**Desk-top karate robot for interaction experiments**

**Who needs it, and why**
- Our research group studies how people react when a machine squares up to them.
- We need a small robotic figure with a head, a torso and two arms. It notices a person, turns to face them and answers with karate strikes.
- We build one a year, in our own workshop.

**What it must do**
- Notice a person 0.3 to 1.5 m in front, and tell left from right.
- Turn to face them, at least 50 degrees to either side.
- Strike with each arm on its own, through at least 100 degrees, with at least 125 mm from shoulder to fist.
- Swing an arm through 90 degrees within 0.5 s.
- Let an operator stop all motion at the robot without resetting the running experiment.
- Take new software over USB without being opened.
- Take later add-ons on its front: our plates with M3 holes 60 mm apart, and ultrasonic modules with four holes on 42 x 17 mm.

**Limits**
- Footprint: 250 x 250 mm. Height: 550 mm.
- Moving parts stay inside a circle of 400 mm.
- Mass: 1.5 kg.
- It stands free on a smooth desk, and its own moves must not tip it or make it walk.
- Supply: our 5 V, 10 A adapter with a 5.5 x 2.1 mm plug. It draws 32 W at most.
- No joint may have a gap that a fingertip can enter and be sheared in.
- Use: indoors, dry, at room temperature.

**Handling loads**
- 15 N knock on the side of a fist.
- 100 N from a hand leaning on the head.
- 32 N when it is snatched up by the head.

**Cost**
- Parts and materials: 250 euros, without our own hours.

The designer's answer:

**1. What the brief asks of each joint**

Facing a person and striking with either arm takes three axes: a waist and two shoulders. A head that turned alone would face the visitor while the fists missed.

- An arm weighs about 60 g (estimate). Taken at 100 mm from the shoulder, it asks 0.06 x 9.81 x 0.1 = 0.06 N m when level.
- The 15 N knock acts 142 mm from the shoulder axis: 15 x 0.142 = 2.1 N m of bending.
- Two stalled shoulders pitch the torso with 2 x 0.94 = 1.9 N m.

**2. Three cheap servos, and what they don't tell us**

Bus servos that report their position would take too much of 250 euros. I use three standard-size metal-gear hobby servos, each giving 0.3 N m lasting, 0.94 N m stalled and 360 degrees a second unloaded.

- Shoulder: 0.06 N m needed to hold against 0.3 N m. A 90 degree swing takes 0.25 s at full speed, which leaves 0.25 s to speed up and stop.
- Waist: about 0.75 kg turns. Taken as all at 70 mm, that is 0.0037 kg m², which 0.3 N m brings to full speed in 0.08 s.
- Three stalls draw 3 x 2.1 x 5 = 31.5 W. The logic adds under 0.5 W.

As no position comes back, the controller watches each servo's current. More than 1.2 A for 0.3 s counts as a stall and cuts the servo supply.

**3. Rigid arms, bent like a guard**

A driven elbow would put a 55 g servo 107 mm out. That adds 0.06 N m, doubles the holding torque and takes wires across the shoulder. The arm is therefore one hollow piece: 107 mm down, then 85 mm forward at an inside angle of 95 degrees. Its farthest corner stays within 179 mm of the waist axis.

Each shoulder servo lies in the torso with its shaft outward and carries the arm on its own bearings. In the knock, the aluminium horn sees 2,135 / 45.6 = 47 MPa in its neck. The servo's hollow splined shaft sees 2,135 / 14 = 153 MPa, the higher stress of the two.

**4. A waist that can be leaned on**

- *Servo in the column.* With the shaft central, the servo's ears reach 36.8 mm to one side. With 2.4 mm walls the column must be over 78 mm wide, and the servo blocks the axis where the leads should rise.
- *Torso hung on the servo's shaft.* A hand's 100 N would then go through the servo's small output bearings.
- *Chosen.* The servo sits upside down in the torso, above a hollow post fixed in the column. Two 6804 ball bearings, 21 mm apart, carry the torso on this post. They take the arms' pitching as a couple of 1.9 / 0.021 = 90 N.

The spline can slide 0.5 mm in its horn, so the servo gives torque only. A collar under the horn stands 0.2 mm proud of the post, so the horn's three screws preload both bearings. The software stops at 60 degrees each way, and a steel pin stops a torso turned by hand at 70.

**5. Leads that twist instead of sweeping**

Three supply wires and the USB lead rise through the middle of the post. They are tied above and below the waist and twist over about 130 mm. They go into the post sideways through a slit. No wire crosses a shoulder.

**6. Standing free on spread feet**

A 200 x 200 x 2 mm steel plate would add 0.63 kg and break the mass limit. I spread the feet instead, and add only the steel that the limit has room for. The base is 248 x 248 mm, with rubber pads in its corners on 230 x 230 mm. Two steel bars of 120 x 20 x 4 mm, 75 g each, are glued flush into its top.

- Tipping to any side: 1.4 x 9.81 x 0.115 = 1.6 N m. A base of 218 x 200 mm without the bars would resist only 1.1 x 9.81 x 0.091 = 0.98 N m.
- Twist, at a friction of 0.8: 1.4 x 9.81 x 0.8 x 0.163 = 1.8 N m. The controller asks no more than 0.6 N m of the waist.

The column puts the shoulders 334 mm above the desk, so the fists pass about 180 mm above it.

A hanging fist is 114 mm below its shoulder and 220 mm above the desk. Driven forward against something fixed, one stalled arm tips the robot with 0.94 / 0.114 x 0.22 = 1.8 N m, more than the base resists. The stall limit of 0.3 s may come too late for that. The controller therefore also cuts the servo supply when both shoulders together draw more than 1 A for 0.05 s. That is about 0.94 / 2.1 = 0.45 N m. At a raised fist driven down, the push acts 0.43 m from the far pads: 0.45 / 0.142 x 0.43 = 1.4 N m, which the base still resists. Against an upright face it doesn't: 50 mm below its shoulder, a fist tips the robot with 0.45 / 0.05 x 0.284 = 2.6 N m. A raised fist is up to 0.48 m from the far pads in a straight line, so the fists must be sprung, to give below 1.6 / 0.48 = 3.3 N in any direction.

A turn can drive a fist against something fixed too. A raised fist is 0.139 m from the waist axis and 0.42 m above the desk, so a stalled waist tips the robot with 0.94 / 0.139 x 0.42 = 2.8 N m. The controller therefore also cuts the supply when the waist alone draws more than 1 A for 0.05 s: 0.45 / 0.139 x 0.42 = 1.4 N m. Something that meets the upper arm at shoulder height, 80 mm from the axis, still makes it 0.45 / 0.08 x 0.334 = 1.9 N m, so the waist needs a lower limit. A free turn that speeds up with 0.6 N m passes 1 A as well, but only for about 0.0037 x 6.28 / 0.6 = 0.04 s.

**7. Two narrow eyes and a drilled chest**

One distance reading shows a person but not the side they stand on. Two time-of-flight modules, 36 mm apart and splayed 5 degrees each way, do both. Each sees 19.2 degrees, so their fields meet 18 / tan 4.6° = 224 mm ahead.

They sit in a pod on the chest, whose two faces also have pilot holes for the ultrasonic modules. The chest has two columns of fifteen 4 mm holes, 60 mm apart. Ten hold M3 inserts, two of them for the pod, and the rest can take one later.

**8. A stop that leaves the experiment running**

The rear switch cuts only the servos' supply. The controller is fed ahead of it and stays awake. Jack, switch and USB socket share one plate over a hatch in the column, so they are wired on the bench.

**9. Making one a year**

Tooling can't pay for itself on one robot. The sixteen structural pieces are filament prints in PLA, and their shapes follow from that:

- Overhangs slope at 45 degrees or end in short bridges. Only the pod and the arms need support.
- Most prints that push together have 0.2 mm of play a side.
- The bearing seats have crush ribs, so nothing is machined.
- The neck lies down to print, so its layers run along it.
- Most machine screws go into brass inserts.

The base needs a printer that takes 248 x 248 mm. Its two weights are sawn from 20 x 4 mm flat steel and painted. The two circuit boards are FR4. Servos, horns, bearings, sensors, microcontroller, connectors and screws are bought.

**10. Order of assembly**

1. Melt in the inserts. Glue the two weights into the base. Screw the power board to the base, then the column over it.
2. Lay the leads in the waist hub, plug the hub into the column and screw it from behind. Connect and tie the leads, then fit the wired port plate.
3. Press the bearings into the waist plate, pass the leads through and press the plate onto the post. Add collar, horn, cradle and servo. Tighten the servo once it has centred itself.
4. Fit the shoulder servos and the controller in the torso shell. Lower it over the waist plate and screw it from behind.
5. Plug in the leads, close the chest with its pod, then add neck and head.
6. Drive each shoulder servo to a known angle, press on its arm and fit the centre screw through the arm.

For service, the chest and the port plate each come off by four screws, on slack in their leads.

**11. Check against the brief**

- Notice a person, left from right: fields overlap from 224 mm; range in the room's light to be tested.
- Turn: met, 60 degrees each way against 50.
- Strike angle and reach: met, 120 degrees against 100 and 142 mm against 125.
- 90 degrees in 0.5 s: to be tested under load.
- Stop without reset: the servos lose their supply and the controller stays on; how far the arms coast or sink is to be tested.
- USB: met, through the rear socket.
- Add-ons: met, but the ultrasonic modules would cover the optical sensors' slots, so the pod must grow before both can work.
- Footprint, height, swept circle: met, 248 x 248, 473 and under 360 mm against 250 x 250, 550 and 400.
- Mass: 1.4 kg by estimate; to be weighed.
- Supply: not shown, as 31.5 + 0.35 = 31.85 W against 32 rests on nominal stall currents; to be measured, and if it is over, the controller must never drive all three servos at once.
- Fingertip gaps: met at the joints, 1 mm at the waist and 3 mm at the shoulders. Below the shoulder, 15 mm stay open between arm and torso, room for a fingertip as the arm swings past; this isn't settled until they are closed to 3 mm or widened to ISO 13854's 25 mm.
- Knock: to be tested, mainly on the servo's shaft.
- Leaning hand: to be tested, mainly on the torso's roof.
- Lift by the head: 32 / 3 = 11 N on average on the waist horn's three screws; to be tested.
- Standing free in its own moves: not met when a fist is driven against something fixed, as one stalled arm or a stalled waist can lift the feet and the early cut-off is untested and set too high; sprung fists and a lower waist limit must come first; free swings to be tested.
- Room use: PLA, soft only from about 55 °C, suits it, but not a hot window sill.
- Cost: not costed; a priced parts list must show whether it keeps to 250 euros. Hobby servos, printed seats and the lack of tooling serve it.

A light, free-standing robot has some weak spots. A steady push of about 3 N on top of the head lifts the feet, and so does about 7 N sideways at a hanging fist. A fist driven against something fixed can lift the front feet too, or in a turn the feet on one side. The servos have no brake, so the arms may drop when the supply is cut.

A robot that topples can fall on a visitor's hand or off the desk. The base is therefore nearly as wide and heavy as the brief allows, and the controller cuts a blocked strike or turn early, even at the cost of some false stops. Whether the servos' current shows the block in time, and how often a free swing or turn trips the limits, is to be tested before release, with one arm and with both. Even right at the brief's limits a base resists at most 1.5 x 9.81 x 0.125 = 1.8 N m, so a steady 15 N at a hanging fist, 15 x 0.22 = 3.3 N m, still tips the robot. That clashes with standing free, so I must ask the group whether it may be clamped to the desk; until they answer, the point stays open.

design.py (build123d, millimetres) builds the pieces and their assembly, and ends with product, the parts list, where each made piece names the folder of its shop programs. Its other words: bodies: what moves as one, the first standing still; joins: how the copies of a body hold; joints: a tree, each at 0 in the pose drawn; cables: drawn only; order: each copy with the way it comes from, and how far; show: about six seconds of the product at work; in_place: wound, tied or threaded where it sits; yearly: how many are made in a year; spec: the ratings, loads, sizes and flows of such a product; drives: what moves each axis; tools: tool points with their payload. Part 1 of 2:

FILE: design.py
"""A printed torso that turns on a column and strikes with two rigid arms."""
import math
from itertools import count

from build123d import *


# Printed fits
PLAY = 0.2  # a side, where one print pushes into another
LEAD = 0.5  # lead-in chamfer
WALL = 2.4
BOSS_D = 9

# Fasteners
M3, M3_CLEAR, SINK_D, SINK_H = 3, 3.4, 6.72, 1.86  # ISO 10642 M3 head
M3_COARSE = 3.6  # ISO 273 coarse clearance, for screws that stand far apart
INSERT_D, INSERT_L, INSERT_HOLE, INSERT_LEAD = 4, 5, 6.5, 0.3  # M3 heat-set insert
M2, M2_CLEAR, M2_INSERT_D, M2_INSERT_L, M2_INSERT_HOLE = 2, 2.2, 3, 3, 3.6
TAP_D, TAP_L, TAP_PILOT, TAP_CLEAR = 2.2, 9.5, 1.8, 2.5  # ST2.2 tapping screw
DRIVER_BORE = 7  # way in for a horn's centre screw

# Standard-size hobby servo; heights from the bottom of its case
SERVO_L, SERVO_W, SERVO_H = 40.3, 20, 36.6
SERVO_OFFSET = 10  # shaft to the middle of the case
EAR_SPAN, EAR_Z, EAR_T, EAR_W = 53.6, 26.6, 2.5, 18.5
EAR_PITCH, EAR_GAUGE, EAR_HOLE = 48, 10, 4.5
EAR_RIB_W, EAR_RIB_H = 1.5, 1.2
COLLAR_D, COLLAR_TOP = 13, 38.8
SPLINE_D, SPLINE_ROOT, SPLINE_TEETH, SPLINE_TOP, SPLINE_THREAD = 5.9, 5.4, 25, 42.9, 6
GROMMET_Z, GROMMET_L = 5, 5
SERVO_POCKET, SERVO_SCREW_PITCH, SERVO_SCREW_L, SERVO_WASHER_T = 41, 49, 10, 0.5
POST_T, POST_W = 8.5, 19  # cradle posts under the ears

# Disc horn for the 25-tooth spline
HORN_D, HORN_T, HORN_TOP = 21, 2.5, 47.6
HORN_HUB_D, HORN_HUB_Z, HORN_WEB_Z, HORN_PCD, HORN_RECESS = 8.6, 39.3, 44.6, 14, 6.2
WAIST_HORN_D = 24  # covers the bearing collar

# Base
BASE_W, BASE_D, BASE_T, BASE_R = 248, 248, 7, 16
WEIGHT_W, WEIGHT_L, WEIGHT_T, WEIGHT_X, WEIGHT_PLAY = 20, 120, 4, 80, 0.5  # two steel bars, glued flush into the base's top
RIM_FALL, RIM_W, RIM_BLEND = 5, 10, 20
FOOT_D, FOOT_H, FOOT_INSET = 10, 1, 9  # self-adhesive rubber pads, as far out in the corners as they go
BASE_Z = FOOT_H
SPIGOT_H = 3

# Column
COLUMN_W, COLUMN_D, COLUMN_H, COLUMN_R = 71, 44, 176, 2
COLUMN_Z = BASE_Z + BASE_T
BORE_W, BORE_D = COLUMN_W - 2 * WALL, COLUMN_D - 2 * WALL
CORNER_X, CORNER_Y = 29.5, 16  # screw posts
PIPS = [(29, 170, 3.5), (-27, 78, 2)]  # x, height and diameter of the two pips on the front
HATCH_W, HATCH_H, HATCH_Z, HATCH_BEVEL = 42, 84, 66, 18  # opening in the rear foot, bevelled to print without support
PORT_W, PORT_H, PORT_R, PORT_SCREW_PITCH, PORT_RIM = 67, 92, 4, 76, 1.6  # the plate over it
USB_Z, JACK_Z, SWITCH_Z = 38, 58, 82  # rear ports
JACK_D, JACK_FLATS, JACK_THREAD, JACK_L, JACK_LUG, JACK_LUG_Y = 12, 10.8, 10, 18, 2.5, 2.5  # 5.5 x 2.1 panel jack, M12 x 1
JACK_NUT_AF, JACK_NUT_T = 14, 2.5
SWITCH_D, SWITCH_L, SWITCH_BARB, SWITCH_TAB, SWITCH_TAB_Y = 19.8, 17, 0.6, 4.8, 3.5  # round rocker switch for a hole of 20.2
SWITCH_KEY_W, SWITCH_KEY_R = 2, 10.6
USB_EARS, USB_W, USB_H, USB_L, USB_EAR_T = 18, 11, 8, 18, 7  # panel socket of the USB lead

WAIST_TURN, WAIST_SWING, WAIST_GAP = 10, 60, 1
TORSO_Z = COLUMN_Z + COLUMN_H + WAIST_GAP
# Two 6804 bearings stand on the hub's post, in a skirt that hangs from the waist plate into the column; heights from the torso's bottom
BEARING_BORE, BEARING_D, BEARING_T, BEARING_SPAN = 20, 32, 7, 21
BEARING_ZS = (-BEARING_T, -BEARING_T - BEARING_SPAN)
RIB_D, RIB_GRIP, POST_RIBS, SKIRT_RIBS = 2.4, 0.08, 6, 12  # crush ribs of the seats; they give by the 0.1 to 0.2 that a print comes out tighter
SKIRT_D, WELL_D, WELL_FLAT = 37.4, 39, 18  # the well round the skirt stays under the torso at any turn
STOP_ANGLE, STOP_R, STOP_H = 70, 17.5, 4.5  # stop pin and its gap in the skirt: the swing, half a spline tooth of 7.2 degrees, and a margin
PIN_D, PIN_L, PIN_SUNK = 3, 12, 7.5  # ISO 2338 stop pin and dowels
FLOOR_Z = BEARING_ZS[1] - STOP_H - WAIST_GAP
HUB_T, HUB_SHOULDER_D, HUB_SCREW_X, HUB_SCREW_PITCH = 42, 23.5, 26, 26  # the shoulder bears on the inner ring only
POST_TOP, POST_HEAD_T, POST_HEAD_X, POST_NECK_X = 17, 5.5, -3.5, 2  # above the bearings the post is cut back to a neck, which the leads swing past; 6 MPa at stall
WAY_D, WAY_SLIT, WAY_FLOOR, WAY_R, WAY_END = 8, 4, 2, 4, 31  # the leads' way up the post's middle and out along the plate
COLLAR_RING_H, NIP = 5.5, 0.2  # the collar stands proud of the post, so that the horn's screws preload the bearings
CENTRING_D, CENTRING_H = HORN_RECESS - PLAY, 2.2  # spigot that centres the waist horn
SPLINE_FLOAT = 0.5  # the waist servo's spline slides in its horn, so the bearings alone take the weight
PLATE_T, PLATE_BEVEL, PLATE_SCREW_XS, LEDGE_X, LEDGE_H = 14, 6, (28, 40), 40, 3
CLAMP_T, CLAMP_L, CLAMP_W, CLAMP_TAIL_W = 4, 49, 37, 31  # foot of the waist cradle
CLAMP_SCREWS = [(x, side * 12.5) for x in (-20.5, 35) for side in (-1, 1)]
DOWELS = [(22, side * 12) for side in (-1, 1)]
WAIST_POST_H = POST_TOP - PLATE_T + HORN_TOP + SPLINE_FLOAT - EAR_Z - EAR_T

# Torso
TORSO_W, TORSO_D, TORSO_H, TORSO_R = 104, 44, 181, 8
BACK_T, ROOF_T, ROOF_W = 3, 10, 68
BACK_Y = TORSO_D / 2 - BACK_T
ROOM_W, ROOM_R = TORSO_W - 2 * WALL, TORSO_R - WALL
LAP_W, RIM_T = 2, 2.5  # the chest panel's face laps over the shell's rim
TORSO_TIE, COLUMN_TIE = (-26, 0, 35), (0, -11, 62)  # where the leads are tied, above and below the waist
TIE_W, TIE_T, TIED_W, TIED_D, LUG_T, LUG_H = 2.5, 1, 6.2, 7.2, 5, 9  # cable tie, the bundle in it and its lug
SHOULDER_Z, SHOULDER_GAP, SHOULDER_HOLE = 149, 3, 22
SHOULDER_BACK, SHOULDER_FORWARD = 30, 90  # the middle 120 of the servo's 180 degrees
CRADLE_L, CRADLE_W, CRADLE_POST, CRADLE_SCREW_X = SERVO_POCKET + 2 * POST_T, 24, 8, 15
NEST_W, NEST_H = 1.6, 1.6  # rim that locates a shoulder cradle

# Chest
PANEL_W, PANEL_H, PANEL_T, PANEL_PROUD = 91, 175, 3, 1
HOLE_X, HOLE_TOP, HOLE_PITCH, HOLE_ROWS = 30, 160, 10, 15
INSERT_ROWS, POD_ROW = (1, 4, 10, 15), 13
STRIP_W, STRIP_T = 10, 3  # behind the holes
SLOT_X, SLOT_W, SLOT_BOTTOM = -20, 6, 18.5
SLOT_TOP = 59
PANEL_POSTS = [(0, 165), (0, 118), (-37, 47), (37, 47)]
SOCKET_D, SOCKET_H = 10, 3  # sockets on the back wall lead the posts to their screws, with room for two prints' scatter over 124
PANEL_RELIEF = 0.5  # keeps the panel's back off the waist plate, so that it seats on the shell

# Sensor pod; heights from its screws, lengths along a face from the ridge
POD_W, POD_BOTTOM, POD_TOP, POD_RIDGE, POD_R = 91, 3, 26.5, 14.8, 1
POD_LIP_T, POD_LIP_DROP, POD_BLUNT = 2.5, 4.5, 0.2
POD_SWEEP = math.degrees(math.atan2(POD_RIDGE - POD_LIP_T, POD_W / 2))
POD_WALL, POD_ROOM_W, GROOVE_W, GROOVE_T = 1.6, 75, 9, 1.2
EYE_S, EYE_Z, EYE_L, EYE_H = 26, 8.5, 22, 6
PILOT_S, PILOT_Z, PILOT_SPAN, PILOT_RISE, PILOT_D = 24, 15.5, 42, 17, 1.6
SENSOR_X, SENSOR_Y, SENSOR_Z, SENSOR_POST_D = 18, -3.9, 16.3, 7
SENSOR_SPLAY = 5  # well under half a sensor's field, 19.2 degrees across, so that the two fields overlap from 220 ahead
SENSOR_L, SENSOR_H, SENSOR_T, SENSOR_HOLES, SENSOR_DROP, SENSOR_EYE = 17, 12, 1, 12, 8.2, 6.6

# Neck and head
NECK_W, NECK_H, NECK_R = 16, 42, 2
NECK_FOOT_L, NECK_SCREW_X = 61, 25
NECK_FOOT_T, NECK_ROOT_T, NECK_KNEE_X = 4, 8, 20  # the foot deepens toward the neck
TENON_L, TENON_W, TENON_BEVEL = 20, 14, 3.5
HEAD_W, HEAD_D, HEAD_H, HEAD_R = 42, 33, 65, 5
WINDOW_W, WINDOW_H, WINDOW_SILL = 34, 22, 37

# Arms
ARM_W, ARM_R, ARM_X = 26, 7, 25  # section, edge radius, flange face to the arm's middle
UPPER_L, FORE_L, FORE_DROOP = 107, 85, 5
SHOULDER_BEND, ELBOW_BEND, FIST_R = 25, 22, 6.5
FIST_SEAM, SEAM_W, SEAM_DEPTH = 7.5, 0.6, 0.3  # fine line round each fist
FLANGE_D, FLANGE_T = 41, 2.5
FLARE = [(2.5, 0.9), (3.8, 0.58), (5.4, 0.32), (7.6, 0.12), (10.5, 0)]  # distance from the flange's face, share of the flare
HORN_SUNK, ARM_WALL, HOLLOW_DROP = 1, 2.4, 14
FLANGE_X = TORSO_W / 2 + SHOULDER_GAP
SERVO_X = FLANGE_X + HORN_SUNK - HORN_TOP

# Boards
BOARD_T, BOARD_R, BOARD_HOLE, STANDOFF_H = 1.6, 2, 3.2, 5
CONTROL_W, CONTROL_H, CONTROL_Z = 80, 48, 83
CONTROL_HOLES = [(x, y) for x in (-36, 36) for y in (-20, 20)]
POWER_W, POWER_H = 46, 32  # 2 clear of the column's posts on each side
POWER_HOLES = [(-19, 0), (19, 0)]
NANO_AT, NANO_L, NANO_W, NANO_ROWS, NANO_LIFT, NANO_USB_Z = (12, -2.5), 43.2, 17.8, 15.24, 2.5, 6.1
USB_PLUG_L = 18
# JST connectors: pitch, length beyond the outer pins, width, socket height, mated height
JST = {"VH": (3.96, 5.8, 9.7, 11, 16.5), "XH": (2.5, 4.9, 5.75, 7, 9.8), "PH": (2, 3.9, 4.5, 6, 8)}
JST_WALL, JST_FLOOR, PLUG_GRIP = 0.7, 2, 0.04
VH_ROW, VH_PIN, VH_PEG, VH_PEG_D = 0.35, 1.7, (-1.5, 3.4), 1.45
JACK_SOCKET, SWITCH_SOCKET, OUT_SOCKET = (-13, 9), (13, 9), (14, -9)
IN_SOCKET = (-23, 16)
SERVO_SOCKETS = [(1, 20), (12.5, 20), (24, 20)]  # right shoulder, left shoulder, waist
SENSOR_SOCKETS = [(0, -14.8), (16, -14.8)]
BOARD_FACE_Y = BACK_Y - STANDOFF_H - BOARD_T

# Leads and their ways
WIRE_D, CORE_D, RIBBON_D, USB_D, BEND = 2, 1.2, 0.8, 3.5, 3.1  # diameters, and bend radius in diameters
TERMINAL_DEPTH, FOOT_LOOP_Y, FOOT_LOOP_ZS = 16, -5.5, (48, 66, 112)  # slack that lets the port plate come off
WIRE_PITCH, WIRE_Y, USB_Y = 2.05, -1.1, 1.8  # the supply wires and the USB lead, side by side in their bundle
GATHER_ZS, BOW, WAY_Z = (38, 58), ((COLUMN_TIE[1], 80), (6, 116), (0, 136)), 5.1  # below the waist they lie in a bow, and twist freely over 130
USB_LANE_X, USB_BENDS = -45.5, (49, 62)
LANE_Y, WAIST_LEAD_X = -13.5, -20.5
SLOT_LANES, CHEST_LANES, CHEST_LOOP_X, CHEST_LOOP_Z = (-0.5, 1.6), (-15.3, -16.5), -11, 108  # slack that lets the chest open and the pod rise
PAD_X, PAD_Y, PAD_PITCH = 3.5, -4.7, 1.27  # solder pads on a sensor's back

ON = (Align.CENTER, Align.CENTER, Align.MIN)
UNDER = (Align.CENTER, Align.CENTER, Align.MAX)
UP, DOWN, FRONT, BACK, PLUS_X, MINUS_X = (0, 0, 1), (0, 0, -1), (0, -1, 0), (0, 1, 0), (1, 0, 0), (-1, 0, 0)
SIDES = (-1, 1)
ALONG_FOREARM = Vector(FRONT).rotate(Axis.X, FORE_DROOP)


def facing(point, way):
    """A place on a face whose z points out of that face."""
    return Plane(point, x_dir=BACK if way[0] else PLUS_X, z_dir=way).location


def row_z(row):
    return HOLE_TOP - (row - 1) * HOLE_PITCH


# Where the fasteners sit, each in the frame of the piece that has the hole
HORN_HOLES = [Rot(0, 0, 45 + 90 * k) * Pos(HORN_PCD / 2, 0, 0) for k in range(4)]
EAR_SCREWS = [(a * SERVO_SCREW_PITCH / 2, b * EAR_GAUGE / 2) for a in SIDES for b in SIDES]
CORNERS = [(a * CORNER_X, b * CORNER_Y) for a in SIDES for b in SIDES]
FEET = [Pos(a * (BASE_W / 2 - FOOT_INSET), b * (BASE_D / 2 - FOOT_INSET), 0) for a in SIDES for b in SIDES]
WEIGHTS = [Pos(a * WEIGHT_X, 0, BASE_T) for a in SIDES]
BASE_SCREWS = [facing((x, y, 0), DOWN) for x, y in CORNERS]
BASE_INSERTS = [Pos(x, y, BASE_T + STANDOFF_H) for x, y in POWER_HOLES]
HUB_SCREWS = [facing((a * HUB_SCREW_X, COLUMN_D / 2, COLUMN_H - (HUB_T + b * HUB_SCREW_PITCH) / 2), BACK) for a in SIDES for b in SIDES]
HUB_INSERTS = [Pos(0, -WALL, COLUMN_Z - TORSO_Z) * spot for spot in HUB_SCREWS]
PORT_INSERTS = [facing((a * CORNER_X, COLUMN_D / 2, HATCH_Z + b * PORT_SCREW_PITCH / 2), BACK) for a in SIDES for b in SIDES]
PORT_SCREWS = [spot * Pos(0, 0, WALL) for spot in PORT_INSERTS]
USB_SCREWS = [facing((a * USB_EARS / 2, COLUMN_D / 2 + WALL, USB_Z), BACK) for a in SIDES]
WAIST_HORN_HOLES = [Rot(0, 0, -45) * spot for spot in HORN_HOLES]
PLATE_SCREWS = [facing((a * x, TORSO_D / 2, PLATE_T / 2), BACK) for a in SIDES for x in PLATE_SCREW_XS]
PLATE_INSERTS = [spot * Pos(0, 0, -BACK_T) for spot in PLATE_SCREWS]
TIES = [Pos(*TORSO_TIE), Pos(*COLUMN_TIE) * Rot(180, 0, 0)]
WAIST_INSERTS = [Pos(SERVO_OFFSET + x, y, WAIST_POST_H) for x, y in EAR_SCREWS]
EAR_INSERTS = [facing((x, CRADLE_W / 2, BACK_Y + y), BACK) for x, y in EAR_SCREWS]
FOOT_INSERTS = [facing((a * CRADLE_SCREW_X, 0, 0), DOWN) for a in SIDES]
CRADLES = [Plane((a * (SERVO_X + EAR_Z - CRADLE_W / 2), BACK_Y, SHOULDER_Z - SERVO_OFFSET), x_dir=(0, 0, -a), z_dir=FRONT).location for a in SIDES]
CRADLE_SCREWS = [cradle * spot * Pos(0, 0, BACK_T) for cradle in CRADLES for spot in FOOT_INSERTS]
STANDOFF_INSERTS = [facing((x, BACK_Y - STANDOFF_H, CONTROL_Z + z), FRONT) for x, z in CONTROL_HOLES]
ROOF_INSERTS = [Pos(a * NECK_SCREW_X, 0, TORSO_H - NECK_FOOT_T) for a in SIDES]
PANEL_SCREWS = [facing((x, TORSO_D / 2, z), BACK) for x, z in PANEL_POSTS]
POST_INSERTS = [spot * Pos(0, 0, -BACK_T) for spot in PANEL_SCREWS]
CHEST_INSERTS = [facing((a * HOLE_X, -TORSO_D / 2, row_z(row)), FRONT) for row in (*INSERT_ROWS, POD_ROW) for a in SIDES]
NECK_SCREWS = [Pos(a * NECK_SCREW_X, 0, 0) for a in SIDES]
TENON_INSERT = facing((0, NECK_W / 2, NECK_H + TENON_L / 2), BACK)
HEAD_SCREW = facing((0, HEAD_D / 2, TENON_L / 2), BACK)
POD_SCREWS = [facing((a * HOLE_X, -POD_LIP_T, 0), FRONT) for a in SIDES]
POD_FACES = [Pos(0, -POD_RIDGE, 0) * Rot(0, 0, a * POD_SWEEP) * Rot(90, 0, 0) for a in SIDES]
SENSORS = [Pos(a * SENSOR_X, SENSOR_Y, SENSOR_Z) * Rot(0, 0, a * SENSOR_SPLAY) * Rot(90, 180, 0) for a in SIDES]
SENSOR_INSERTS = [sensor * Pos(a * SENSOR_HOLES / 2, 0, 0) for sensor in SENSORS for a in SIDES]


def bore(spots, d, depth, lead=0.0):
    """Holes that go in from the faces at spots, with a chamfer at the mouth."""
    with Locations(*spots):
        Cylinder(d / 2, depth, align=UNDER, mode=Mode.SUBTRACT)
        if lead:
            Cone(d / 2, d / 2 + lead, lead, align=UNDER, mode=Mode.SUBTRACT)


def insert_holes(spots, depth=INSERT_HOLE):
    bore(spots, INSERT_D, depth, INSERT_LEAD)


def sunk_holes(spots, depth, d=M3_CLEAR):
    bore(spots, d, depth, (SINK_D - d) / 2)


def pocket(plane, w, h, depth, r):
    """A rounded pocket that goes in from plane, with a lead-in round its mouth."""
    with BuildSketch(plane) as outline:
        RectangleRounded(w, h, r)
    with BuildSketch(plane) as mouth:
        RectangleRounded(w + 2 * LEAD, h + 2 * LEAD, r + LEAD)
    extrude(outline.sketch, amount=-depth, mode=Mode.SUBTRACT)
    extrude(mouth.sketch, amount=-LEAD, taper=45, mode=Mode.SUBTRACT)


def crush_ribs(rib, circle, number):
    """Ribs round both bearing seats, with their middles on that circle."""
    with Locations(*[(0, 0, z) for z in BEARING_ZS]):
        with PolarLocations(circle / 2, number):
            add(rib)


def crush_rib():
    """One rib, tapered at both ends as a lead-in"""
    r = RIB_D / 2
    return turned((0, 0), (r - LEAD, 0), (r, 2 * LEAD), (r, BEARING_T - 2 * LEAD), (r - LEAD, BEARING_T), (0, BEARING_T))


def tie_lug(wall, foot):
    """The blade that a cable tie goes through, beside a bundle that lies so far from the wall; foot widens it there, so that it prints upright"""
    tip = -TIED_D / 2
    with BuildPart() as lug:
        with BuildSketch(Plane.YZ.offset(-TIED_W / 2)):
            Polygon((tip, -LUG_H / 2), (wall, -LUG_H / 2), (wall, LUG_H / 2 + foot), (tip, LUG_H / 2), align=None)
            with Locations(((TIED_D + TIE_T) / 2, 0)):
                Rectangle(TIE_T + 1, TIE_W + 1, mode=Mode.SUBTRACT)
        extrude(amount=-LUG_T)
    return lug.part


def hatch(inset, y):
    """The outline of the column's hatch"""
    with BuildSketch(Plane.XZ.offset(-y)) as outline:
        with Locations((0, HATCH_Z)):
            Rectangle(HATCH_W - 2 * inset, HATCH_H - 2 * inset)
        chamfer(outline.vertices().group_by(Axis.Y)[-1], HATCH_BEVEL - inset / 2)
    return outline.sketch


def plate_outline(play):
    """The waist plate's socket, or less play the plate, whose back bears on the shell's wall; the front corners are bevelled to print without support"""
    with BuildSketch(mode=Mode.PRIVATE) as outline:
        with Locations((0, play / 2)):
            Rectangle(ROOM_W - 2 * play, 2 * BACK_Y - play)
        chamfer(outline.vertices().group_by(Axis.Y)[0], PLATE_BEVEL)
        fillet(outline.vertices().group_by(Axis.Y)[-1], ROOM_R)
    return outline.sketch


def peaked_hole(d):
    """A lying hole whose roof rises at 45 degrees to a short bridge, so that it prints without support."""
    with BuildSketch(mode=Mode.PRIVATE) as hole:
        Circle(d / 2)
        Rectangle(d / 2, d / 2, rotation=45, align=Align.MIN)
        Rectangle(2 * d, d + LEAD, mode=Mode.INTERSECT)
    return hole.sketch


def tenon(play, z=0):
    """The eight-sided section of the neck's two tenons, flush with the neck's back"""
    with BuildSketch(Plane.XY.offset(z)) as section:
        with Locations((0, (NECK_W - TENON_W) / 2)):
            Rectangle(TENON_W + 2 * play, TENON_W + 2 * play)
        chamfer(section.vertices(), TENON_BEVEL + play / 2)
    return section.sketch


def neck_foot(play):
    """The neck's foot, or with play its recess; the front is bevelled so that the recess prints without support"""
    half, end, root = NECK_W / 2 + play, NECK_FOOT_L / 2 + play, NECK_ROOT_T + play
    with BuildPart() as foot:
        with BuildSketch(Plane.YZ):
            Polygon((-half - LEAD, 0), (root - half - LEAD, -root), (half, -root), (half, 0), align=None)
        extrude(amount=end, both=True)
        with BuildSketch(Plane.XZ):
            underside = [(half, -root), (NECK_KNEE_X + 2 * play, -NECK_FOOT_T), (end, -NECK_FOOT_T), (end, 0)]
            Polygon(*underside, *[(-x, z) for x, z in reversed(underside)], align=None)
        extrude(amount=NECK_W, both=True, mode=Mode.INTERSECT)
    return foot.part


def rounded_block(w, front, back, bottom, top, r):
    """A block with edges of radius r; at the back, which lies on the printer's bed, they run out at 45 degrees"""
    run_out = r * (2 - math.sqrt(2))
    with BuildPart() as block:
        with BuildSketch(Plane.XZ.offset(-back)):
            with Locations((0, (top + bottom) / 2)):
                RectangleRounded(w, top - bottom, r + LEAD)
        extrude(amount=back - front)
        chamfer(block.edges().group_by(Axis.Y)[-1], run_out)
        fillet(block.edges().filter_by_position(Axis.Y, back - run_out - 0.01, back - run_out + 0.01), r)
        fillet(block.edges().group_by(Axis.Y)[0], r)
    return block.part


def make_base():
    with BuildPart() as base:
        with BuildSketch():
            RectangleRounded(BASE_W, BASE_D, BASE_R)
        extrude(amount=BASE_T)
        top = base.faces().sort_by(Axis.Z)[-1]
        chamfer(top.edges(), RIM_W, RIM_FALL, reference=top)
        fillet(base.edges().group_by(Axis.Z)[-1], RIM_BLEND)
        chamfer(base.edges().group_by(Axis.Z)[0], LEAD)
        # two ribs that locate the column between its screw posts
        with BuildSketch(Plane.XY.offset(BASE_T)):
            with GridLocations(0, BORE_D - 2 * PLAY - WALL, 1, 2):
                Rectangle(2 * (CORNER_X - BOSS_D / 2 - PLAY), WALL)
        extrude(amount=SPIGOT_H)
        chamfer(base.edges().group_by(Axis.Z)[-1], LEAD)
        # standoffs of the power board
        with Locations(*BASE_INSERTS):
            Cylinder(BOSS_D / 2 - LEAD, STANDOFF_H, align=UNDER)
        insert_holes(BASE_INSERTS)
        sunk_holes(BASE_SCREWS, BASE_T)
        # beds of the two weights
        with Locations(*WEIGHTS):
            Box(WEIGHT_W + 2 * WEIGHT_PLAY, WEIGHT_L + 2 * WEIGHT_PLAY, WEIGHT_T, align=UNDER, mode=Mode.SUBTRACT)
    return base.part


def make_base_weight():
    """A sawn steel bar that helps to keep the robot on its feet"""
    with BuildPart() as weight:
        Box(WEIGHT_W, WEIGHT_L, WEIGHT_T, align=UNDER)
        chamfer(weight.edges(), LEAD)
    return weight.part


def make_column():
    reach = BORE_D / 2 + COLUMN_TIE[1]
    lug = tie_lug(reach, reach + TIED_D / 2)
    with BuildPart() as column:
        with BuildSketch():
            RectangleRounded(COLUMN_W, COLUMN_D, COLUMN_R)
        extrude(amount=COLUMN_H)
        chamfer(column.edges().group_by(Axis.Z)[-1], LEAD)
        pocket(Plane.XY.offset(COLUMN_H), BORE_W, BORE_D, COLUMN_H, LEAD)
        # corner posts: the base is screwed to their feet, and the hub stands on their tops
        with BuildSketch():
            with Locations(*CORNERS):
                RectangleRounded(BOSS_D, BOSS_D, 2)
        extrude(amount=COLUMN_H - HUB_T)
        insert_holes(BASE_SCREWS + PORT_INSERTS)
        bore(HUB_SCREWS, M3_CLEAR, WALL)
        # the round pips are cones, which print without support
        for x, z, d in PIPS:
            with Locations(facing((x, -COLUMN_D / 2, z), FRONT)):
                Cone(d / 2, d / 6, d / 4, align=ON)
        # hatch for the port plate, and opposite it the lug that the leads are tied to
        extrude(hatch(0, COLUMN_D / 2), amount=WALL, dir=FRONT, mode=Mode.SUBTRACT)
        with Locations(TIES[1]):
            add(lug)
    return column.part


def make_port_plate():
    """Carries jack, stop switch and USB socket, which are fitted and wired on the bench"""
    inside = Plane.XZ.offset(-COLUMN_D / 2)
    with BuildPart() as plate:
        with BuildSketch(inside):
            with Locations((0, HATCH_Z)):
                RectangleRounded(PORT_W, PORT_H, PORT_R)
        extrude(amount=-WALL)
        chamfer(plate.edges().group_by(Axis.Y)[-1], LEAD)
        # rim that locates it in the hatch
        extrude(hatch(PLAY, COLUMN_D / 2), amount=WALL, dir=FRONT)
        chamfer(plate.edges().group_by(Axis.Y)[0], LEAD)
        extrude(hatch(PLAY + PORT_RIM, COLUMN_D / 2), amount=WALL, dir=FRONT, mode=Mode.SUBTRACT)
        # the flats keep the jack from turning under its nut
        with BuildSketch(inside):
            with Locations((0, JACK_Z)):
                Circle(JACK_D / 2 + PLAY)
                Rectangle(JACK_FLATS + 2 * PLAY, 2 * JACK_D, mode=Mode.INTERSECT)
            with Locations((0, USB_Z)):
                RectangleRounded(USB_W + 2 * PLAY, USB_H + 2 * PLAY, 1)
            with Locations((0, SWITCH_Z)):
                Circle(SWITCH_D / 2 + PLAY)
                Rectangle(SWITCH_KEY_W + 2 * PLAY, SWITCH_KEY_R + PLAY, align=(Align.CENTER, Align.MAX))
        extrude(amount=-WALL, mode=Mode.SUBTRACT)
        chamfer([edge for wire in plate.faces().sort_by(Axis.Y)[-1].inner_wires() for edge in wire.edges()], INSERT_LEAD)
        bore(USB_SCREWS + PORT_SCREWS, M3_CLEAR, WALL)
    return plate.part


def make_waist_hub():
    """Plugs the column's top; its hollow post carries both bearings and the waist horn, and takes the leads up the axis"""
    bottom, top, post_d = -WAIST_GAP - HUB_T, POST_TOP - NIP, BEARING_BORE - 2 * PLAY
    chin = top - POST_HEAD_T - (POST_NECK_X - POST_HEAD_X)
    rib = crush_rib()
    with BuildPart() as way:
        # beside the neck the way opens in a round mouth; the head overhangs it at 45 degrees
        with BuildSketch(Plane.XZ) as mouth:
            Polygon((0, bottom), (WAY_D / 2, bottom), (WAY_D / 2, WAY_FLOOR), (BEARING_BORE, WAY_FLOOR), (BEARING_BORE, POST_TOP), (0, POST_TOP), align=None)
            fillet(mouth.vertices().sort_by_distance((WAY_D / 2, WAY_FLOOR, 0))[0], WAY_R)
        revolve(axis=Axis.Z)
        with Locations((POST_NECK_X, 0, bottom)):
            Box(WAY_SLIT, BORE_D, POST_TOP - bottom, align=(Align.MAX, Align.MAX, Align.MIN))
        with BuildSketch(Plane.XZ):
            Polygon((-BEARING_D, bottom), (POST_NECK_X, bottom), (POST_NECK_X, chin), (POST_HEAD_X, top - POST_HEAD_T), (POST_HEAD_X, POST_TOP), (-BEARING_D, POST_TOP), align=None)
        extrude(amount=BORE_D, both=True, mode=Mode.INTERSECT)
        with BuildSketch(Plane.XZ):
            Polygon((0, bottom), (WAY_D / 2 + 2 * LEAD, bottom), (WAY_D / 2, bottom + 2 * LEAD), (WAY_D / 2, chin), (0, chin + WAY_D / 2), align=None)
        revolve(axis=Axis.Z)
    with BuildPart() as hub:
        # its back bears on the column's wall, which it is screwed to
        with BuildSketch(Plane.XY.offset(bottom)):
            with Locations((0, PLAY / 2)):
                RectangleRounded(BORE_W - 2 * PLAY, BORE_D - PLAY, 1)
        extrude(amount=HUB_T)
        chamfer(hub.edges().group_by(Axis.Z)[0], LEAD)
        with BuildSketch(Plane.XY.offset(FLOOR_Z)):
            Circle(WELL_D / 2)
            Rectangle(WELL_FLAT, COLUMN_D)
        extrude(amount=HUB_T, mode=Mode.SUBTRACT)
        with Locations((0, 0, FLOOR_Z)):
            Cylinder(HUB_SHOULDER_D / 2, BEARING_ZS[1] - FLOOR_Z, align=ON)
            Cylinder(post_d / 2, top - FLOOR_Z, align=ON)
        chamfer(hub.edges().group_by(Axis.Z)[-1], LEAD)
        crush_ribs(rib, BEARING_BORE + RIB_GRIP - RIB_D, POST_RIBS)
        # the leads are laid in sideways through the slit, so no plug has to pass the post
        add(way.part, mode=Mode.SUBTRACT)
        with Locations((0, 0, top)):
            Cylinder(CENTRING_D / 2, CENTRING_H, align=ON)
        chamfer(hub.edges().group_by(Axis.Z)[-1], LEAD)
        bore([Pos(0, 0, top) * spot for spot in WAIST_HORN_HOLES if spot.position.X > POST_HEAD_X], TAP_PILOT, TAP_L - HORN_T + LEAD, INSERT_LEAD)
        bore([Pos(STOP_R, 0, FLOOR_Z)], PIN_D + PLAY, PIN_SUNK, INSERT_LEAD)
        insert_holes(HUB_INSERTS)
    return hub.part


def make_bearing_collar():
    """Goes over the post's head and is pressed by the horn on the upper bearing's inner ring; the leads pass under its open side"""
    with BuildPart() as collar:
        Cylinder(HUB_SHOULDER_D / 2, POST_TOP, align=ON)
        Box(BEARING_D, BEARING_D, POST_TOP - COLLAR_RING_H, align=(Align.MAX, Align.CENTER, Align.MIN), mode=Mode.SUBTRACT)
        with BuildSketch():
            Circle(BEARING_BORE / 2)
            with Locations((POST_HEAD_X - PLAY, 0)):
                Rectangle(BEARING_D, BEARING_D, align=(Align.MIN, Align.CENTER), mode=Mode.INTERSECT)
        extrude(amount=POST_TOP, mode=Mode.SUBTRACT)
        Cone(BEARING_BORE / 2 + INSERT_LEAD, BEARING_BORE / 2, INSERT_LEAD, align=ON, mode=Mode.SUBTRACT)
    return collar.part


def make_waist_plate():
    """The torso's floor; its skirt holds the two 6804 bearings, one on each side of a land"""
    seat_d, end = BEARING_D + 2 * PLAY, BEARING_ZS[1] - STOP_H
    gap = STOP_ANGLE + math.degrees(math.asin(PIN_D / 2 / STOP_R))
    rib = crush_rib()
    with BuildPart() as plate:
        extrude(plate_outline(PLAY), amount=PLATE_T, dir=UP)
        chamfer(plate.edges().group_by(Axis.Z)[-1], LEAD)
        Cylinder(SKIRT_D / 2, -end, align=UNDER)
        chamfer(plate.edges().group_by(Axis.Z)[0], LEAD)
        bore([Pos(0, 0, PLATE_T)], seat_d, PLATE_T + BEARING_T, LEAD)
        bore([facing((0, 0, end), DOWN)], seat_d, STOP_H + BEARING_T, LEAD)
        # the land bears on the outer rings only; it is eight-sided, so that its first layer is short bridges
        with BuildSketch():
            RegularPolygon(BEARING_D / 2, 8, rotation=22.5)
        extrude(amount=end, mode=Mode.SUBTRACT)
        crush_ribs(rib, BEARING_D - RIB_GRIP + RIB_D, SKIRT_RIBS)
        # gap that the stop pin runs in: it halts a torso that is turned by hand
        with BuildSketch(Plane.XY.offset(end)):
            Polygon((0, 0), *[Vector(SKIRT_D, 0).rotate(Axis.Z, angle) for angle in (-gap, 0, gap)], align=None)
        extrude(amount=STOP_H + LEAD, mode=Mode.SUBTRACT)
        # trough of the leads
        with BuildSketch(Plane.XY.offset(WAY_FLOOR)):
            SlotCenterPoint((-WAY_END / 2, 0), (WAY_D / 2 - WAY_END, 0), WAY_D)
        extrude(amount=PLATE_T, mode=Mode.SUBTRACT)
        bore([Pos(x, y, PLATE_T) for x, y in CLAMP_SCREWS], TAP_PILOT, TAP_L - CLAMP_T + 1.5, INSERT_LEAD)
        bore([Pos(x, y, PLATE_T) for x, y in DOWELS], PIN_D + PLAY, PIN_SUNK, INSERT_LEAD)
        insert_holes(PLATE_INSERTS)
    return plate.part


def make_waist_cradle():
    """Holds the waist servo over the post, shaft down"""
    far, horn_top = SERVO_OFFSET + CRADLE_L / 2, POST_TOP - PLATE_T + HORN_T + 1.5
    with BuildPart() as cradle:
        with BuildSketch():
            RectangleRounded(CLAMP_L, CLAMP_W, 2)
            with Locations((far / 2, 0)):
                RectangleRounded(far, CLAMP_TAIL_W, 2)
            # notch where the leads rise
            with Locations((-WAY_END + WAY_D / 2, 0)):
                RectangleRounded(2 * WAY_D, WAY_D + 2 * LEAD, 2, mode=Mode.SUBTRACT)
        extrude(amount=CLAMP_T)
        with BuildSketch():
            with Locations(*[(SERVO_OFFSET + a * (SERVO_POCKET + POST_T) / 2, 0) for a in SIDES]):
                Rectangle(POST_T, POST_W)
        extrude(amount=WAIST_POST_H)
        # room for the horn, sloping so that it prints without support
        with BuildSketch(Plane.XZ):
            r = WAIST_HORN_D / 2 + 1
            Polygon((0, 0), (r, 0), (r, horn_top), (r - 3, horn_top + 3.5), (0, horn_top + 3.5), align=None)
        revolve(axis=Axis.Z, mode=Mode.SUBTRACT)
        with Locations((SERVO_OFFSET, 0, WAIST_POST_H)):
            Box(CRADLE_L, EAR_RIB_W + 2 * PLAY, EAR_RIB_H + 2 * PLAY, align=UNDER, mode=Mode.SUBTRACT)
        insert_holes(WAIST_INSERTS, CRADLE_POST)
        bore([Pos(x, y, CLAMP_T) for x, y in CLAMP_SCREWS], TAP_CLEAR, CLAMP_T)
        bore([facing((x, y, 0), DOWN) for x, y in DOWELS], PIN_D + 2 * PLAY, CLAMP_T, INSERT_LEAD)
    return cradle.part


def make_shoulder_cradle():
    """Holds a shoulder servo by its ears; the same piece serves both sides"""
    floor = BACK_Y - SERVO_W / 2 - PLAY
    with BuildPart() as cradle:
        Box(CRADLE_L, CRADLE_W, floor, align=ON)
        with BuildSketch(Plane.YZ):
            Polygon((CRADLE_W / 2, floor), (CRADLE_W / 2, BACK_Y + POST_W / 2), (CRADLE_W / 2 - CRADLE_POST, BACK_Y + POST_W / 2), (-2, floor), align=None)
        extrude(amount=CRADLE_L / 2, both=True)
        with Locations((0, 0, floor)):
            Box(SERVO_POCKET, CRADLE_W, 2 * BACK_Y, align=ON, mode=Mode.SUBTRACT)
        chamfer(cradle.edges().group_by(Axis.Z)[-1].filter_by(Axis.Y) + cradle.edges().group_by(Axis.Z)[0], LEAD)
        insert_holes(EAR_INSERTS, CRADLE_POST)
        insert_holes(FOOT_INSERTS)
    return cradle.part


def make_torso_shell():
    front = -TORSO_D / 2 + PANEL_PROUD
    mouth_w, mouth_top = PANEL_W - 2 * (LAP_W - PLAY), PANEL_H - LAP_W + PLAY
    haunch = front + RIM_T + (ROOM_W - mouth_w) / 2
    below = -2 * TORSO_R
    # the room narrows at 45 degrees to the chest opening
    with BuildPart() as room:
        with BuildSketch(Plane.XZ.offset(-haunch)) as wide:
            with Locations((0, (TORSO_H - WALL + below) / 2)):
                RectangleRounded(ROOM_W, TORSO_H - WALL - below, ROOM_R + LEAD)
        extrude(amount=haunch - BACK_Y)
        fillet(room.edges().group_by(Axis.Y)[-1], ROOM_R)
        with BuildSketch(Plane.XZ.offset(-front - RIM_T)) as mouth:
            with Locations((0, (mouth_top + below) / 2)):
                RectangleRounded(mouth_w, mouth_top - below, 1)
        loft([wide.sketch.face(), mouth.sketch.face()])
        extrude(mouth.sketch, amount=TORSO_R)
        with Locations((0, front + RIM_T, TORSO_H - ROOF_T)):
            Box(ROOF_W, TORSO_D, ROOF_T, align=(Align.CENTER, Align.MIN, Align.MIN), mode=Mode.SUBTRACT)
        with Locations(*[(a * (LEDGE_X + TORSO_R), front + RIM_T, LEDGE_H + PLATE_T) for a in SIDES]):
            Box(2 * TORSO_R, TORSO_D, TORSO_D, align=(Align.CENTER, Align.MIN, Align.MAX), mode=Mode.SUBTRACT)
    outside, recess = rounded_block(TORSO_W, front, TORSO_D / 2, below, TORSO_H, TORSO_R), neck_foot(PLAY)
    lug = tie_lug(BACK_Y - TORSO_TIE[1], 0)
    with BuildPart() as shell:
        add(outside)
        split(bisect_by=Plane.XY)
        add(room.part, mode=Mode.SUBTRACT)
        # socket for the waist plate
        extrude(plate_outline(0), amount=PLATE_T, dir=UP, mode=Mode.SUBTRACT)
        # shoulder openings, peaked to print without support
        with BuildSketch(Plane.YZ):
            with Locations((0, SHOULDER_Z)):
                add(peaked_hole(SHOULDER_HOLE), rotation=90)
        extrude(amount=TORSO_W, both=True, mode=Mode.SUBTRACT)
        # nests of the shoulder cradles and standoffs of the controller
        with BuildSketch(*[Plane(cradle) for cradle in CRADLES]):
            Rectangle(CRADLE_L + 2 * (PLAY + NEST_W), CRADLE_W + 2 * (PLAY + NEST_W))
            Rectangle(CRADLE_L + 2 * PLAY, CRADLE_W + 2 * PLAY, mode=Mode.SUBTRACT)
        extrude(amount=NEST_H)
        with Locations(*STANDOFF_INSERTS):
            Cylinder(BOSS_D / 2 - LEAD, STANDOFF_H, align=UNDER)
        insert_holes(STANDOFF_INSERTS)
        # sockets for the chest's posts, and the lug that the leads are tied to
        with Locations(*POST_INSERTS):
            Cylinder(SOCKET_D / 2 + NEST_W, SOCKET_H, align=UNDER)
        bore([facing((x, BACK_Y - SOCKET_H, z), FRONT) for x, z in PANEL_POSTS], SOCKET_D, SOCKET_H, LEAD)
        sunk_holes(PANEL_SCREWS, BACK_T, M3_COARSE)
        sunk_holes(CRADLE_SCREWS + PLATE_SCREWS, BACK_T)
        with Locations(TIES[0]):
            add(lug)
        # recess for the neck's foot, and socket for its lower tenon
        with Locations((0, 0, TORSO_H)):
            add(recess, mode=Mode.SUBTRACT)
        extrude(tenon(PLAY, TORSO_H), amount=ROOF_T, dir=DOWN, mode=Mode.SUBTRACT)
        insert_holes(ROOF_INSERTS, ROOF_T)
    return shell.part


def make_chest_panel():
    face = Plane.XZ.offset(TORSO_D / 2)
    with BuildPart() as panel:
        with BuildSketch(face):
            Rectangle(PANEL_W, PANEL_H, align=(Align.CENTER, Align.MIN))
        extrude(amount=-PANEL_PROUD)
        # the plug that locates it in the shell
        with BuildSketch(face):
            with Locations((0, (PANEL_H - LAP_W) / 2)):
                RectangleRounded(PANEL_W - 2 * LAP_W, PANEL_H - LAP_W, 1)
        extrude(amount=-PANEL_T)
        chamfer(panel.edges().group_by(Axis.Y)[-1], LEAD)
        # relief in front of the waist plate
        with BuildSketch(face.offset(-PANEL_T)):
            Rectangle(PANEL_W, PLATE_T + LEAD, align=(Align.CENTER, Align.MIN))
        extrude(amount=PANEL_RELIEF, mode=Mode.SUBTRACT)
        # strips that give the inserts their depth, and posts for the screws from behind
        with BuildSketch(face.offset(-PANEL_T)):
            with Locations(*[(a * HOLE_X, row_z((HOLE_ROWS + 1) / 2)) for a in SIDES]):
                RectangleRounded(STRIP_W, HOLE_ROWS * HOLE_PITCH, 2)
        extrude(amount=-STRIP_T)
        with Locations(*POST_INSERTS):
            Cylinder(BOSS_D / 2, TORSO_D - BACK_T - PANEL_T, align=UNDER)
        chamfer(panel.edges().group_by(Axis.Y)[-1], LEAD)
        insert_holes(POST_INSERTS)
        with BuildSketch(face):
            with Locations((0, row_z((HOLE_ROWS + 1) / 2))):
                with GridLocations(2 * HOLE_X, HOLE_PITCH, 2, HOLE_ROWS):
                    Circle(INSERT_D / 2)
            with Locations((SLOT_X, (SLOT_BOTTOM + SLOT_TOP) / 2)):
                SlotOverall(SLOT_TOP - SLOT_BOTTOM, SLOT_W, rotation=90)
        extrude(amount=-PANEL_T - STRIP_T, mode=Mode.SUBTRACT)
        insert_holes(CHEST_INSERTS, INSERT_L)
    return panel.part


def make_sensor_pod():
    sweep = math.radians(POD_SWEEP)
    inner_ridge = POD_RIDGE - POD_WALL / math.cos(sweep)
    inner_end = inner_ridge - POD_ROOM_W / 2 * math.tan(sweep)
    # room for the sensors, open toward the chest, less the posts that they stand on
    with BuildPart() as room:
        with BuildSketch(Plane.XY.offset(POD_BOTTOM + POD_WALL)):
            Polygon((-POD_ROOM_W / 2, 0), (-POD_ROOM_W / 2, -inner_end), (0, -inner_ridge), (POD_ROOM_W / 2, -inner_end), (POD_ROOM_W / 2, 0), align=None)
        extrude(amount=POD_TOP - POD_BOTTOM - 2 * POD_WALL)
        with BuildSketch(*[Plane(spot) for spot in SENSOR_INSERTS]):
            Circle(SENSOR_POST_D / 2)
            Rectangle(SENSOR_POST_D, POD_TOP - SENSOR_Z, align=(Align.CENTER, Align.MIN))
        extrude(amount=-POD_RIDGE, mode=Mode.SUBTRACT)
    with BuildPart() as pod:
        with BuildSketch(Plane.XY.offset(POD_BOTTOM)):
            Polygon((-POD_W / 2, 0), (-POD_W / 2, -POD_LIP_T), (0, -POD_RIDGE), (POD_W / 2, -POD_LIP_T), (POD_W / 2, 0), align=None)
        extrude(amount=POD_TOP - POD_BOTTOM)
        chamfer(pod.edges().group_by(Axis.Z)[-1].sort_by(Axis.Y)[:2], POD_R)  # a bevel for the rounding, as this edge lies on the printer's bed
        split(bisect_by=Plane.XZ.offset(POD_RIDGE - POD_BLUNT), keep=Keep.BOTTOM)  # the ridge is blunted to a nozzle's reach
        with Locations((0, 0, POD_BOTTOM)):
            Box(POD_W, POD_LIP_T, POD_BOTTOM + POD_LIP_DROP, align=(Align.CENTER, Align.MAX, Align.MAX))
        add(room.part, mode=Mode.SUBTRACT)
        # groove behind the lip, for the leads when the pod sits above the chest slot
        with Locations((0, 0, POD_BOTTOM + POD_WALL)):
            Box(GROOVE_W, GROOVE_T, POD_TOP, align=(Align.CENTER, Align.MAX, Align.MAX), mode=Mode.SUBTRACT)
        bore(SENSOR_INSERTS, M2_INSERT_D, M2_INSERT_HOLE, INSERT_LEAD)
        for a, face in zip(SIDES, POD_FACES):
            with BuildSketch(Plane(face)):
                with Locations((a * EYE_S, EYE_Z)):
                    Rectangle(EYE_L, EYE_H)
                with Locations((a * PILOT_S, PILOT_Z)):
                    with GridLocations(PILOT_SPAN, PILOT_RISE, 2, 2):
                        Circle(PILOT_D / 2)
            extrude(amount=-POD_WALL - PLAY, mode=Mode.SUBTRACT)
        bore(POD_SCREWS, M3_CLEAR, POD_LIP_T)
    return pod.part


def make_neck():
    foot = neck_foot(0)
    with BuildPart() as neck:
        with BuildSketch() as section:
            Rectangle(NECK_W, NECK_W)
            chamfer(section.vertices().group_by(Axis.Y)[-1], NECK_R / 2)  # the rear edges lie on the printer's bed
            fillet(section.vertices().group_by(Axis.Y)[0], NECK_R)
        extrude(amount=NECK_H)
        # the upper tenon carries the head; the lower one goes through the torso's roof and takes a push on the head
        extrude(tenon(0, -ROOF_T), amount=ROOF_T + NECK_H + TENON_L, dir=UP)
        chamfer(neck.edges().group_by(Axis.Z)[-1] + neck.edges().group_by(Axis.Z)[0], LEAD)
        add(foot)
        split(bisect_by=Plane.XZ.offset(NECK_W / 2), keep=Keep.BOTTOM)
        sunk_holes(NECK_SCREWS, NECK_FOOT_T)
        insert_holes([TENON_INSERT])
    return neck.part


def make_head():
    outside = rounded_block(HEAD_W, -HEAD_D / 2, HEAD_D / 2, 0, HEAD_H, HEAD_R)
    with BuildPart() as head:
        add(outside)
        with Locations((0, 0, WINDOW_SILL)):
            Box(WINDOW_W, HEAD_D, WINDOW_H, align=ON, mode=Mode.SUBTRACT)
        # socket for the neck and its screw
        extrude(tenon(PLAY), amount=TENON_L + LEAD, dir=UP, mode=Mode.SUBTRACT)
        extrude(tenon(PLAY + INSERT_LEAD), amount=INSERT_LEAD, taper=45, mode=Mode.SUBTRACT)
        sunk_holes([HEAD_SCREW], HEAD_D / 2)
    return head.part


def elbow_outline(top, length, inset=0, x=ARM_X):
    """The arm seen from the side, from top down and round the elbow, inset from its skin."""
    half, droop = ARM_W / 2 - inset, math.radians(FORE_DROOP)
    along, across = Vector(-math.cos(droop), -math.sin(droop)), Vector(-math.sin(droop), math.cos(droop))
    elbow = Vector(0, -UPPER_L)
    fist = elbow + along * (length - inset)
    mitre = Vector(-half, half * math.tan(math.pi / 4 - droop / 2))
    with BuildSketch(Plane.YZ.offset(x)) as outline:
        Polygon((-half, top), elbow + mitre, fist + across * half, fist - across * half, elbow - mitre, (half, top), align=None)
        fillet(outline.vertices().sort_by_distance(elbow - mitre)[0], ELBOW_BEND - inset)
        if inset:
            fillet(outline.vertices().sort_by_distance(elbow + mitre)[0], inset)
    return outline.sketch


def arm_hollow():
    """The room in upper arm and forearm, gabled toward the torso so that it prints without support"""
    half = ARM_W / 2 - ARM_WALL
    levels = [(half, 2 * ARM_WALL), (half - ARM_WALL, ARM_WALL), (-1, ARM_WALL), (-half, ARM_W / 2 - 1)]  # from the arm's middle, inset
    sections = [elbow_outline(-HOLLOW_DROP, FORE_L - ARM_WALL, inset, ARM_X + x).face() for x, inset in levels]
    with BuildPart() as hollow:
        loft(sections, ruled=True)
    return hollow.part

def make_left_arm():
    """The origin is the middle of the flange's face; the shoulder axis is x."""
    half, root, joint = ARM_W / 2, FLARE[-1][0], -UPPER_L / 2
    hollow = arm_hollow()
    with BuildPart() as arm:
        with BuildSketch(Plane.XZ) as shoulder:
            Polygon((root, half), (root, -half), (ARM_X - half, -half), (ARM_X - half, joint), (ARM_X + half, joint), (ARM_X + half, half), align=None)
            fillet(shoulder.vertices().sort_by_distance((ARM_X + half, half, 0))[0], SHOULDER_BEND)
        extrude(amount=half, both=True)
        extrude(elbow_outline(joint, FORE_L), amount=half, both=True)
        fillet([edge for edge in arm.edges() if abs(edge.length - ARM_W) > 1e-3], ARM_R)
        fillet(arm.faces().filter_by(GeomType.PLANE).sort_by(Axis.Y)[0].edges(), FIST_R)
        with BuildSketch(Plane(arm.faces().filter_by(GeomType.PLANE).sort_by(Axis.Y)[0].center(), x_dir=PLUS_X, z_dir=ALONG_FOREARM).offset(-FIST_SEAM)):
            Rectangle(2 * ARM_W, 2 * ARM_W)
            RectangleRounded(ARM_W - 2 * SEAM_DEPTH, ARM_W - 2 * SEAM_DEPTH, ARM_R - SEAM_DEPTH, mode=Mode.SUBTRACT)
        extrude(amount=SEAM_W, mode=Mode.SUBTRACT)
        for x, share in FLARE:
            with BuildSketch(Plane.YZ.offset(x)):
                width = ARM_W + (FLANGE_D - ARM_W) * share
                RectangleRounded(width, width, ARM_R + (FLANGE_D / 2 - ARM_R) * share)
        loft()
        with BuildSketch(Plane.YZ):
            Circle(FLANGE_D / 2)
        extrude(amount=FLANGE_T)
        chamfer(arm.faces().sort_by(Axis.X)[0].edges(), LEAD)
        # seat of the disc horn, its four pilot holes, and the way in for the centre screw
        seat = facing((0, 0, 0), MINUS_X)
        bore([seat], HORN_D + 2 * PLAY, HORN_SUNK, INSERT_LEAD)
        bore([seat * Pos(0, 0, -HORN_SUNK) * spot for spot in HORN_HOLES], TAP_PILOT, TAP_L - 1, INSERT_LEAD)
        bore([seat], DRIVER_BORE, ARM_X + ARM_W)
        add(hollow, mode=Mode.SUBTRACT)
    return arm.part


def make_right_arm():
    left = make_left_arm()
    with BuildPart() as arm:
        add(left)
        mirror(about=Plane.YZ, mode=Mode.REPLACE)
    return arm.part


def bare_board(w, h, holes, headers):
    with BuildPart() as board:
        with BuildSketch():
            RectangleRounded(w, h, BOARD_R)
            with Locations(*holes):
                Circle(BOARD_HOLE / 2, mode=Mode.SUBTRACT)
            # pins and polarising peg of the JST VH headers
            pitch = JST["VH"][0]
            for (x, y), pins in headers:
                with Locations((x, y + VH_ROW)):
                    with GridLocations(pitch, 0, pins, 1):
                        Circle(VH_PIN / 2, mode=Mode.SUBTRACT)
                    with Locations((VH_PEG[0] - (pins - 1) * pitch / 2, VH_PEG[1])):
                        Circle(VH_PEG_D / 2, mode=Mode.SUBTRACT)
        extrude(amount=BOARD_T)
    return board.part


def make_controller_board():
    return bare_board(CONTROL_W, CONTROL_H, CONTROL_HOLES, [(IN_SOCKET, 3)])


def make_power_board():
    return bare_board(POWER_W, POWER_H, POWER_HOLES, [(JACK_SOCKET, 4), (SWITCH_SOCKET, 2), (OUT_SOCKET, 3)])


# Bought pieces


def spline(z):
    """The section of the 25-tooth servo spline."""
    with BuildSketch(Plane.XY.offset(z)) as teeth:
        Polygon(*[Vector((SPLINE_ROOT if k % 2 else SPLINE_D) / 2, 0).rotate(Axis.Z, 180 * k / SPLINE_TEETH) for k in range(2 * SPLINE_TEETH)], align=None)
    return teeth.sketch


def make_servo_case():
    """Case of the servo, with ears, collar and lead grommet"""
    near, far = SERVO_OFFSET - SERVO_L / 2, SERVO_OFFSET + SERVO_L / 2
    with BuildPart() as case:
        with BuildSketch(Plane.XZ):
            Polygon((near, 0), (far, 0), (far, SERVO_H - 4), (SERVO_OFFSET, SERVO_H), (near + 2, SERVO_H), (near, SERVO_H - 2), align=None)
        extrude(amount=SERVO_W / 2, both=True)
        fillet(case.edges().filter_by(Axis.Z), 1)
        with Locations((far - 12, 0, SERVO_H)):
            Box(14, 16, 5, align=UNDER)
        with Locations((0, 0, SERVO_H)):
            Cone(COLLAR_D / 2 + 1, COLLAR_D / 2 - 1, COLLAR_TOP - SERVO_H, align=ON)
        with BuildSketch(Plane.XY.offset(EAR_Z)):
            with Locations((SERVO_OFFSET, 0)):
                RectangleRounded(EAR_SPAN, EAR_W, 1)
                with GridLocations(EAR_PITCH, EAR_GAUGE, 2, 2):
                    Circle(EAR_HOLE / 2, mode=Mode.SUBTRACT)
                with GridLocations(EAR_SPAN, EAR_GAUGE, 2, 2):
                    Rectangle(4, 2.5, mode=Mode.SUBTRACT)
        extrude(amount=EAR_T)
        with Locations((SERVO_OFFSET, 0, EAR_Z + EAR_T)):
            Box(EAR_SPAN - 4, EAR_RIB_W, EAR_RIB_H, align=ON)
        with Locations((near, 0, GROMMET_Z)):
            Box(GROMMET_L, 5, 3.5, align=(Align.MAX, Align.CENTER, Align.CENTER))
        bore([Pos(0, 0, COLLAR_TOP)], SPLINE_D + 0.1, COLLAR_TOP - EAR_Z)
    return case.part


def make_servo_output():
    """The servo's splined output shaft"""
    with BuildPart() as output:
        with Locations((0, 0, EAR_Z)):
            Cylinder(SPLINE_D / 2, HORN_HUB_Z - EAR_Z, align=ON)
        extrude(spline(HORN_HUB_Z), amount=SPLINE_TOP - HORN_HUB_Z)
        bore([Pos(0, 0, SPLINE_TOP)], M3, SPLINE_THREAD)
    return output.part


def disc_horn(d):
    with BuildPart() as horn:
        with Locations((0, 0, HORN_TOP)):
            Cylinder(d / 2, HORN_T, align=UNDER)
            Cylinder(HORN_HUB_D / 2, HORN_TOP - HORN_HUB_Z, align=UNDER)
        extrude(spline(HORN_HUB_Z), amount=SPLINE_TOP - HORN_HUB_Z, mode=Mode.SUBTRACT)
        bore([Pos(0, 0, HORN_TOP)], HORN_RECESS, HORN_TOP - HORN_WEB_Z)
        bore([Pos(0, 0, HORN_TOP)], M3 + PLAY, HORN_TOP)
        bore([Pos(0, 0, HORN_TOP) * spot for spot in HORN_HOLES], TAP_CLEAR, HORN_T)
    return horn.part


def turned(*profile):
    """A round piece from its half section, (radius, z) by (radius, z)."""
    with BuildPart() as piece:
        with BuildSketch(Plane.XZ):
            Polygon(*profile, align=None)
        revolve(axis=Axis.Z)
    return piece.part


def ring(inside, outside, bottom, top):
    return turned((inside / 2, bottom), (outside / 2, bottom), (outside / 2, top), (inside / 2, top))


def recessed(body, top, across_flats, depth):
    with BuildPart() as screw:
        add(body)
        with BuildSketch(Plane.XY.offset(top)):
            RegularPolygon(across_flats / 2, 6, major_radius=False)
        extrude(amount=-depth, mode=Mode.SUBTRACT)
    return screw.part


def sunk_screw(length):
    return recessed(turned((0, -length), (M3 / 2, -length), (M3 / 2, -SINK_H), (SINK_D / 2, 0), (0, 0)), 0, 2, 1.3)


def head_screw(d, length, head_d, head_h, washer_d=0, washer_t=0):
    washer = [(washer_d / 2, 0), (washer_d / 2, washer_t)] if washer_d else []
    top = washer_t + head_h
    body = turned((0, washer_t - length), (d / 2, washer_t - length), (d / 2, 0), *washer, (head_d / 2, washer_t), (head_d / 2, washer_t + 0.3 * head_h), (0.4 * head_d, washer_t + 0.7 * head_h), (0.25 * head_d, top), (0, top))
    return recessed(body, top, 0.6 * d, 0.6 * head_h)


def make_jack():
    """Panel jack 5.5 x 2.1"""
    r, back = JACK_D / 2, -JACK_THREAD - 3
    body = turned((0, back), (r - 1, back), (r - 1, -JACK_THREAD), (r, -JACK_THREAD), (r, 0), (r + 1, 0), (r + 1, 1.5), (2.8, 1.5), (2.8, -8), (1, -8), (1, 0), (0, 0))
    with BuildPart() as jack:
        add(body)
        with Locations(*[(a * (JACK_FLATS + JACK_D) / 2, 0, 0) for a in SIDES]):
            Box(JACK_D, JACK_D, JACK_THREAD, align=UNDER, mode=Mode.SUBTRACT)
        with Locations(*[(0, a * JACK_LUG_Y, back) for a in SIDES]):
            Box(JACK_LUG, 0.5, JACK_L + back, align=UNDER)
    return jack.part


def make_jack_nut():
    with BuildPart() as nut:
        with BuildSketch():
            RegularPolygon(JACK_NUT_AF / 2, 6, major_radius=False)
            Circle(JACK_D / 2, mode=Mode.SUBTRACT)
        extrude(amount=JACK_NUT_T)
    return nut.part


def make_switch():
    """Round snap-in rocker switch"""
    r = SWITCH_D / 2
    with BuildPart() as switch:
        Cylinder(r, 11, align=UNDER)
        Cylinder(r + 1.6, 2, align=ON)
        with BuildSketch(Plane.YZ):
            Polygon((-7, 2), (7, 2), (7, 5), (-7, 3), align=None)
        extrude(amount=5, both=True)
        with BuildSketch(Plane.XZ):
            Polygon((-r - SWITCH_BARB, -WALL), (-r + 0.5, -8), (r - 0.5, -8), (r + SWITCH_BARB, -WALL), align=None)
        extrude(amount=1.5, both=True)
        Box(SWITCH_KEY_W, SWITCH_KEY_R, 8, align=(Align.CENTER, Align.MIN, Align.MAX))
        with Locations(*[(0, a * SWITCH_TAB_Y, -11) for a in SIDES]):
            Box(SWITCH_TAB, 0.8, SWITCH_L - 11, align=UNDER)
    return switch.part
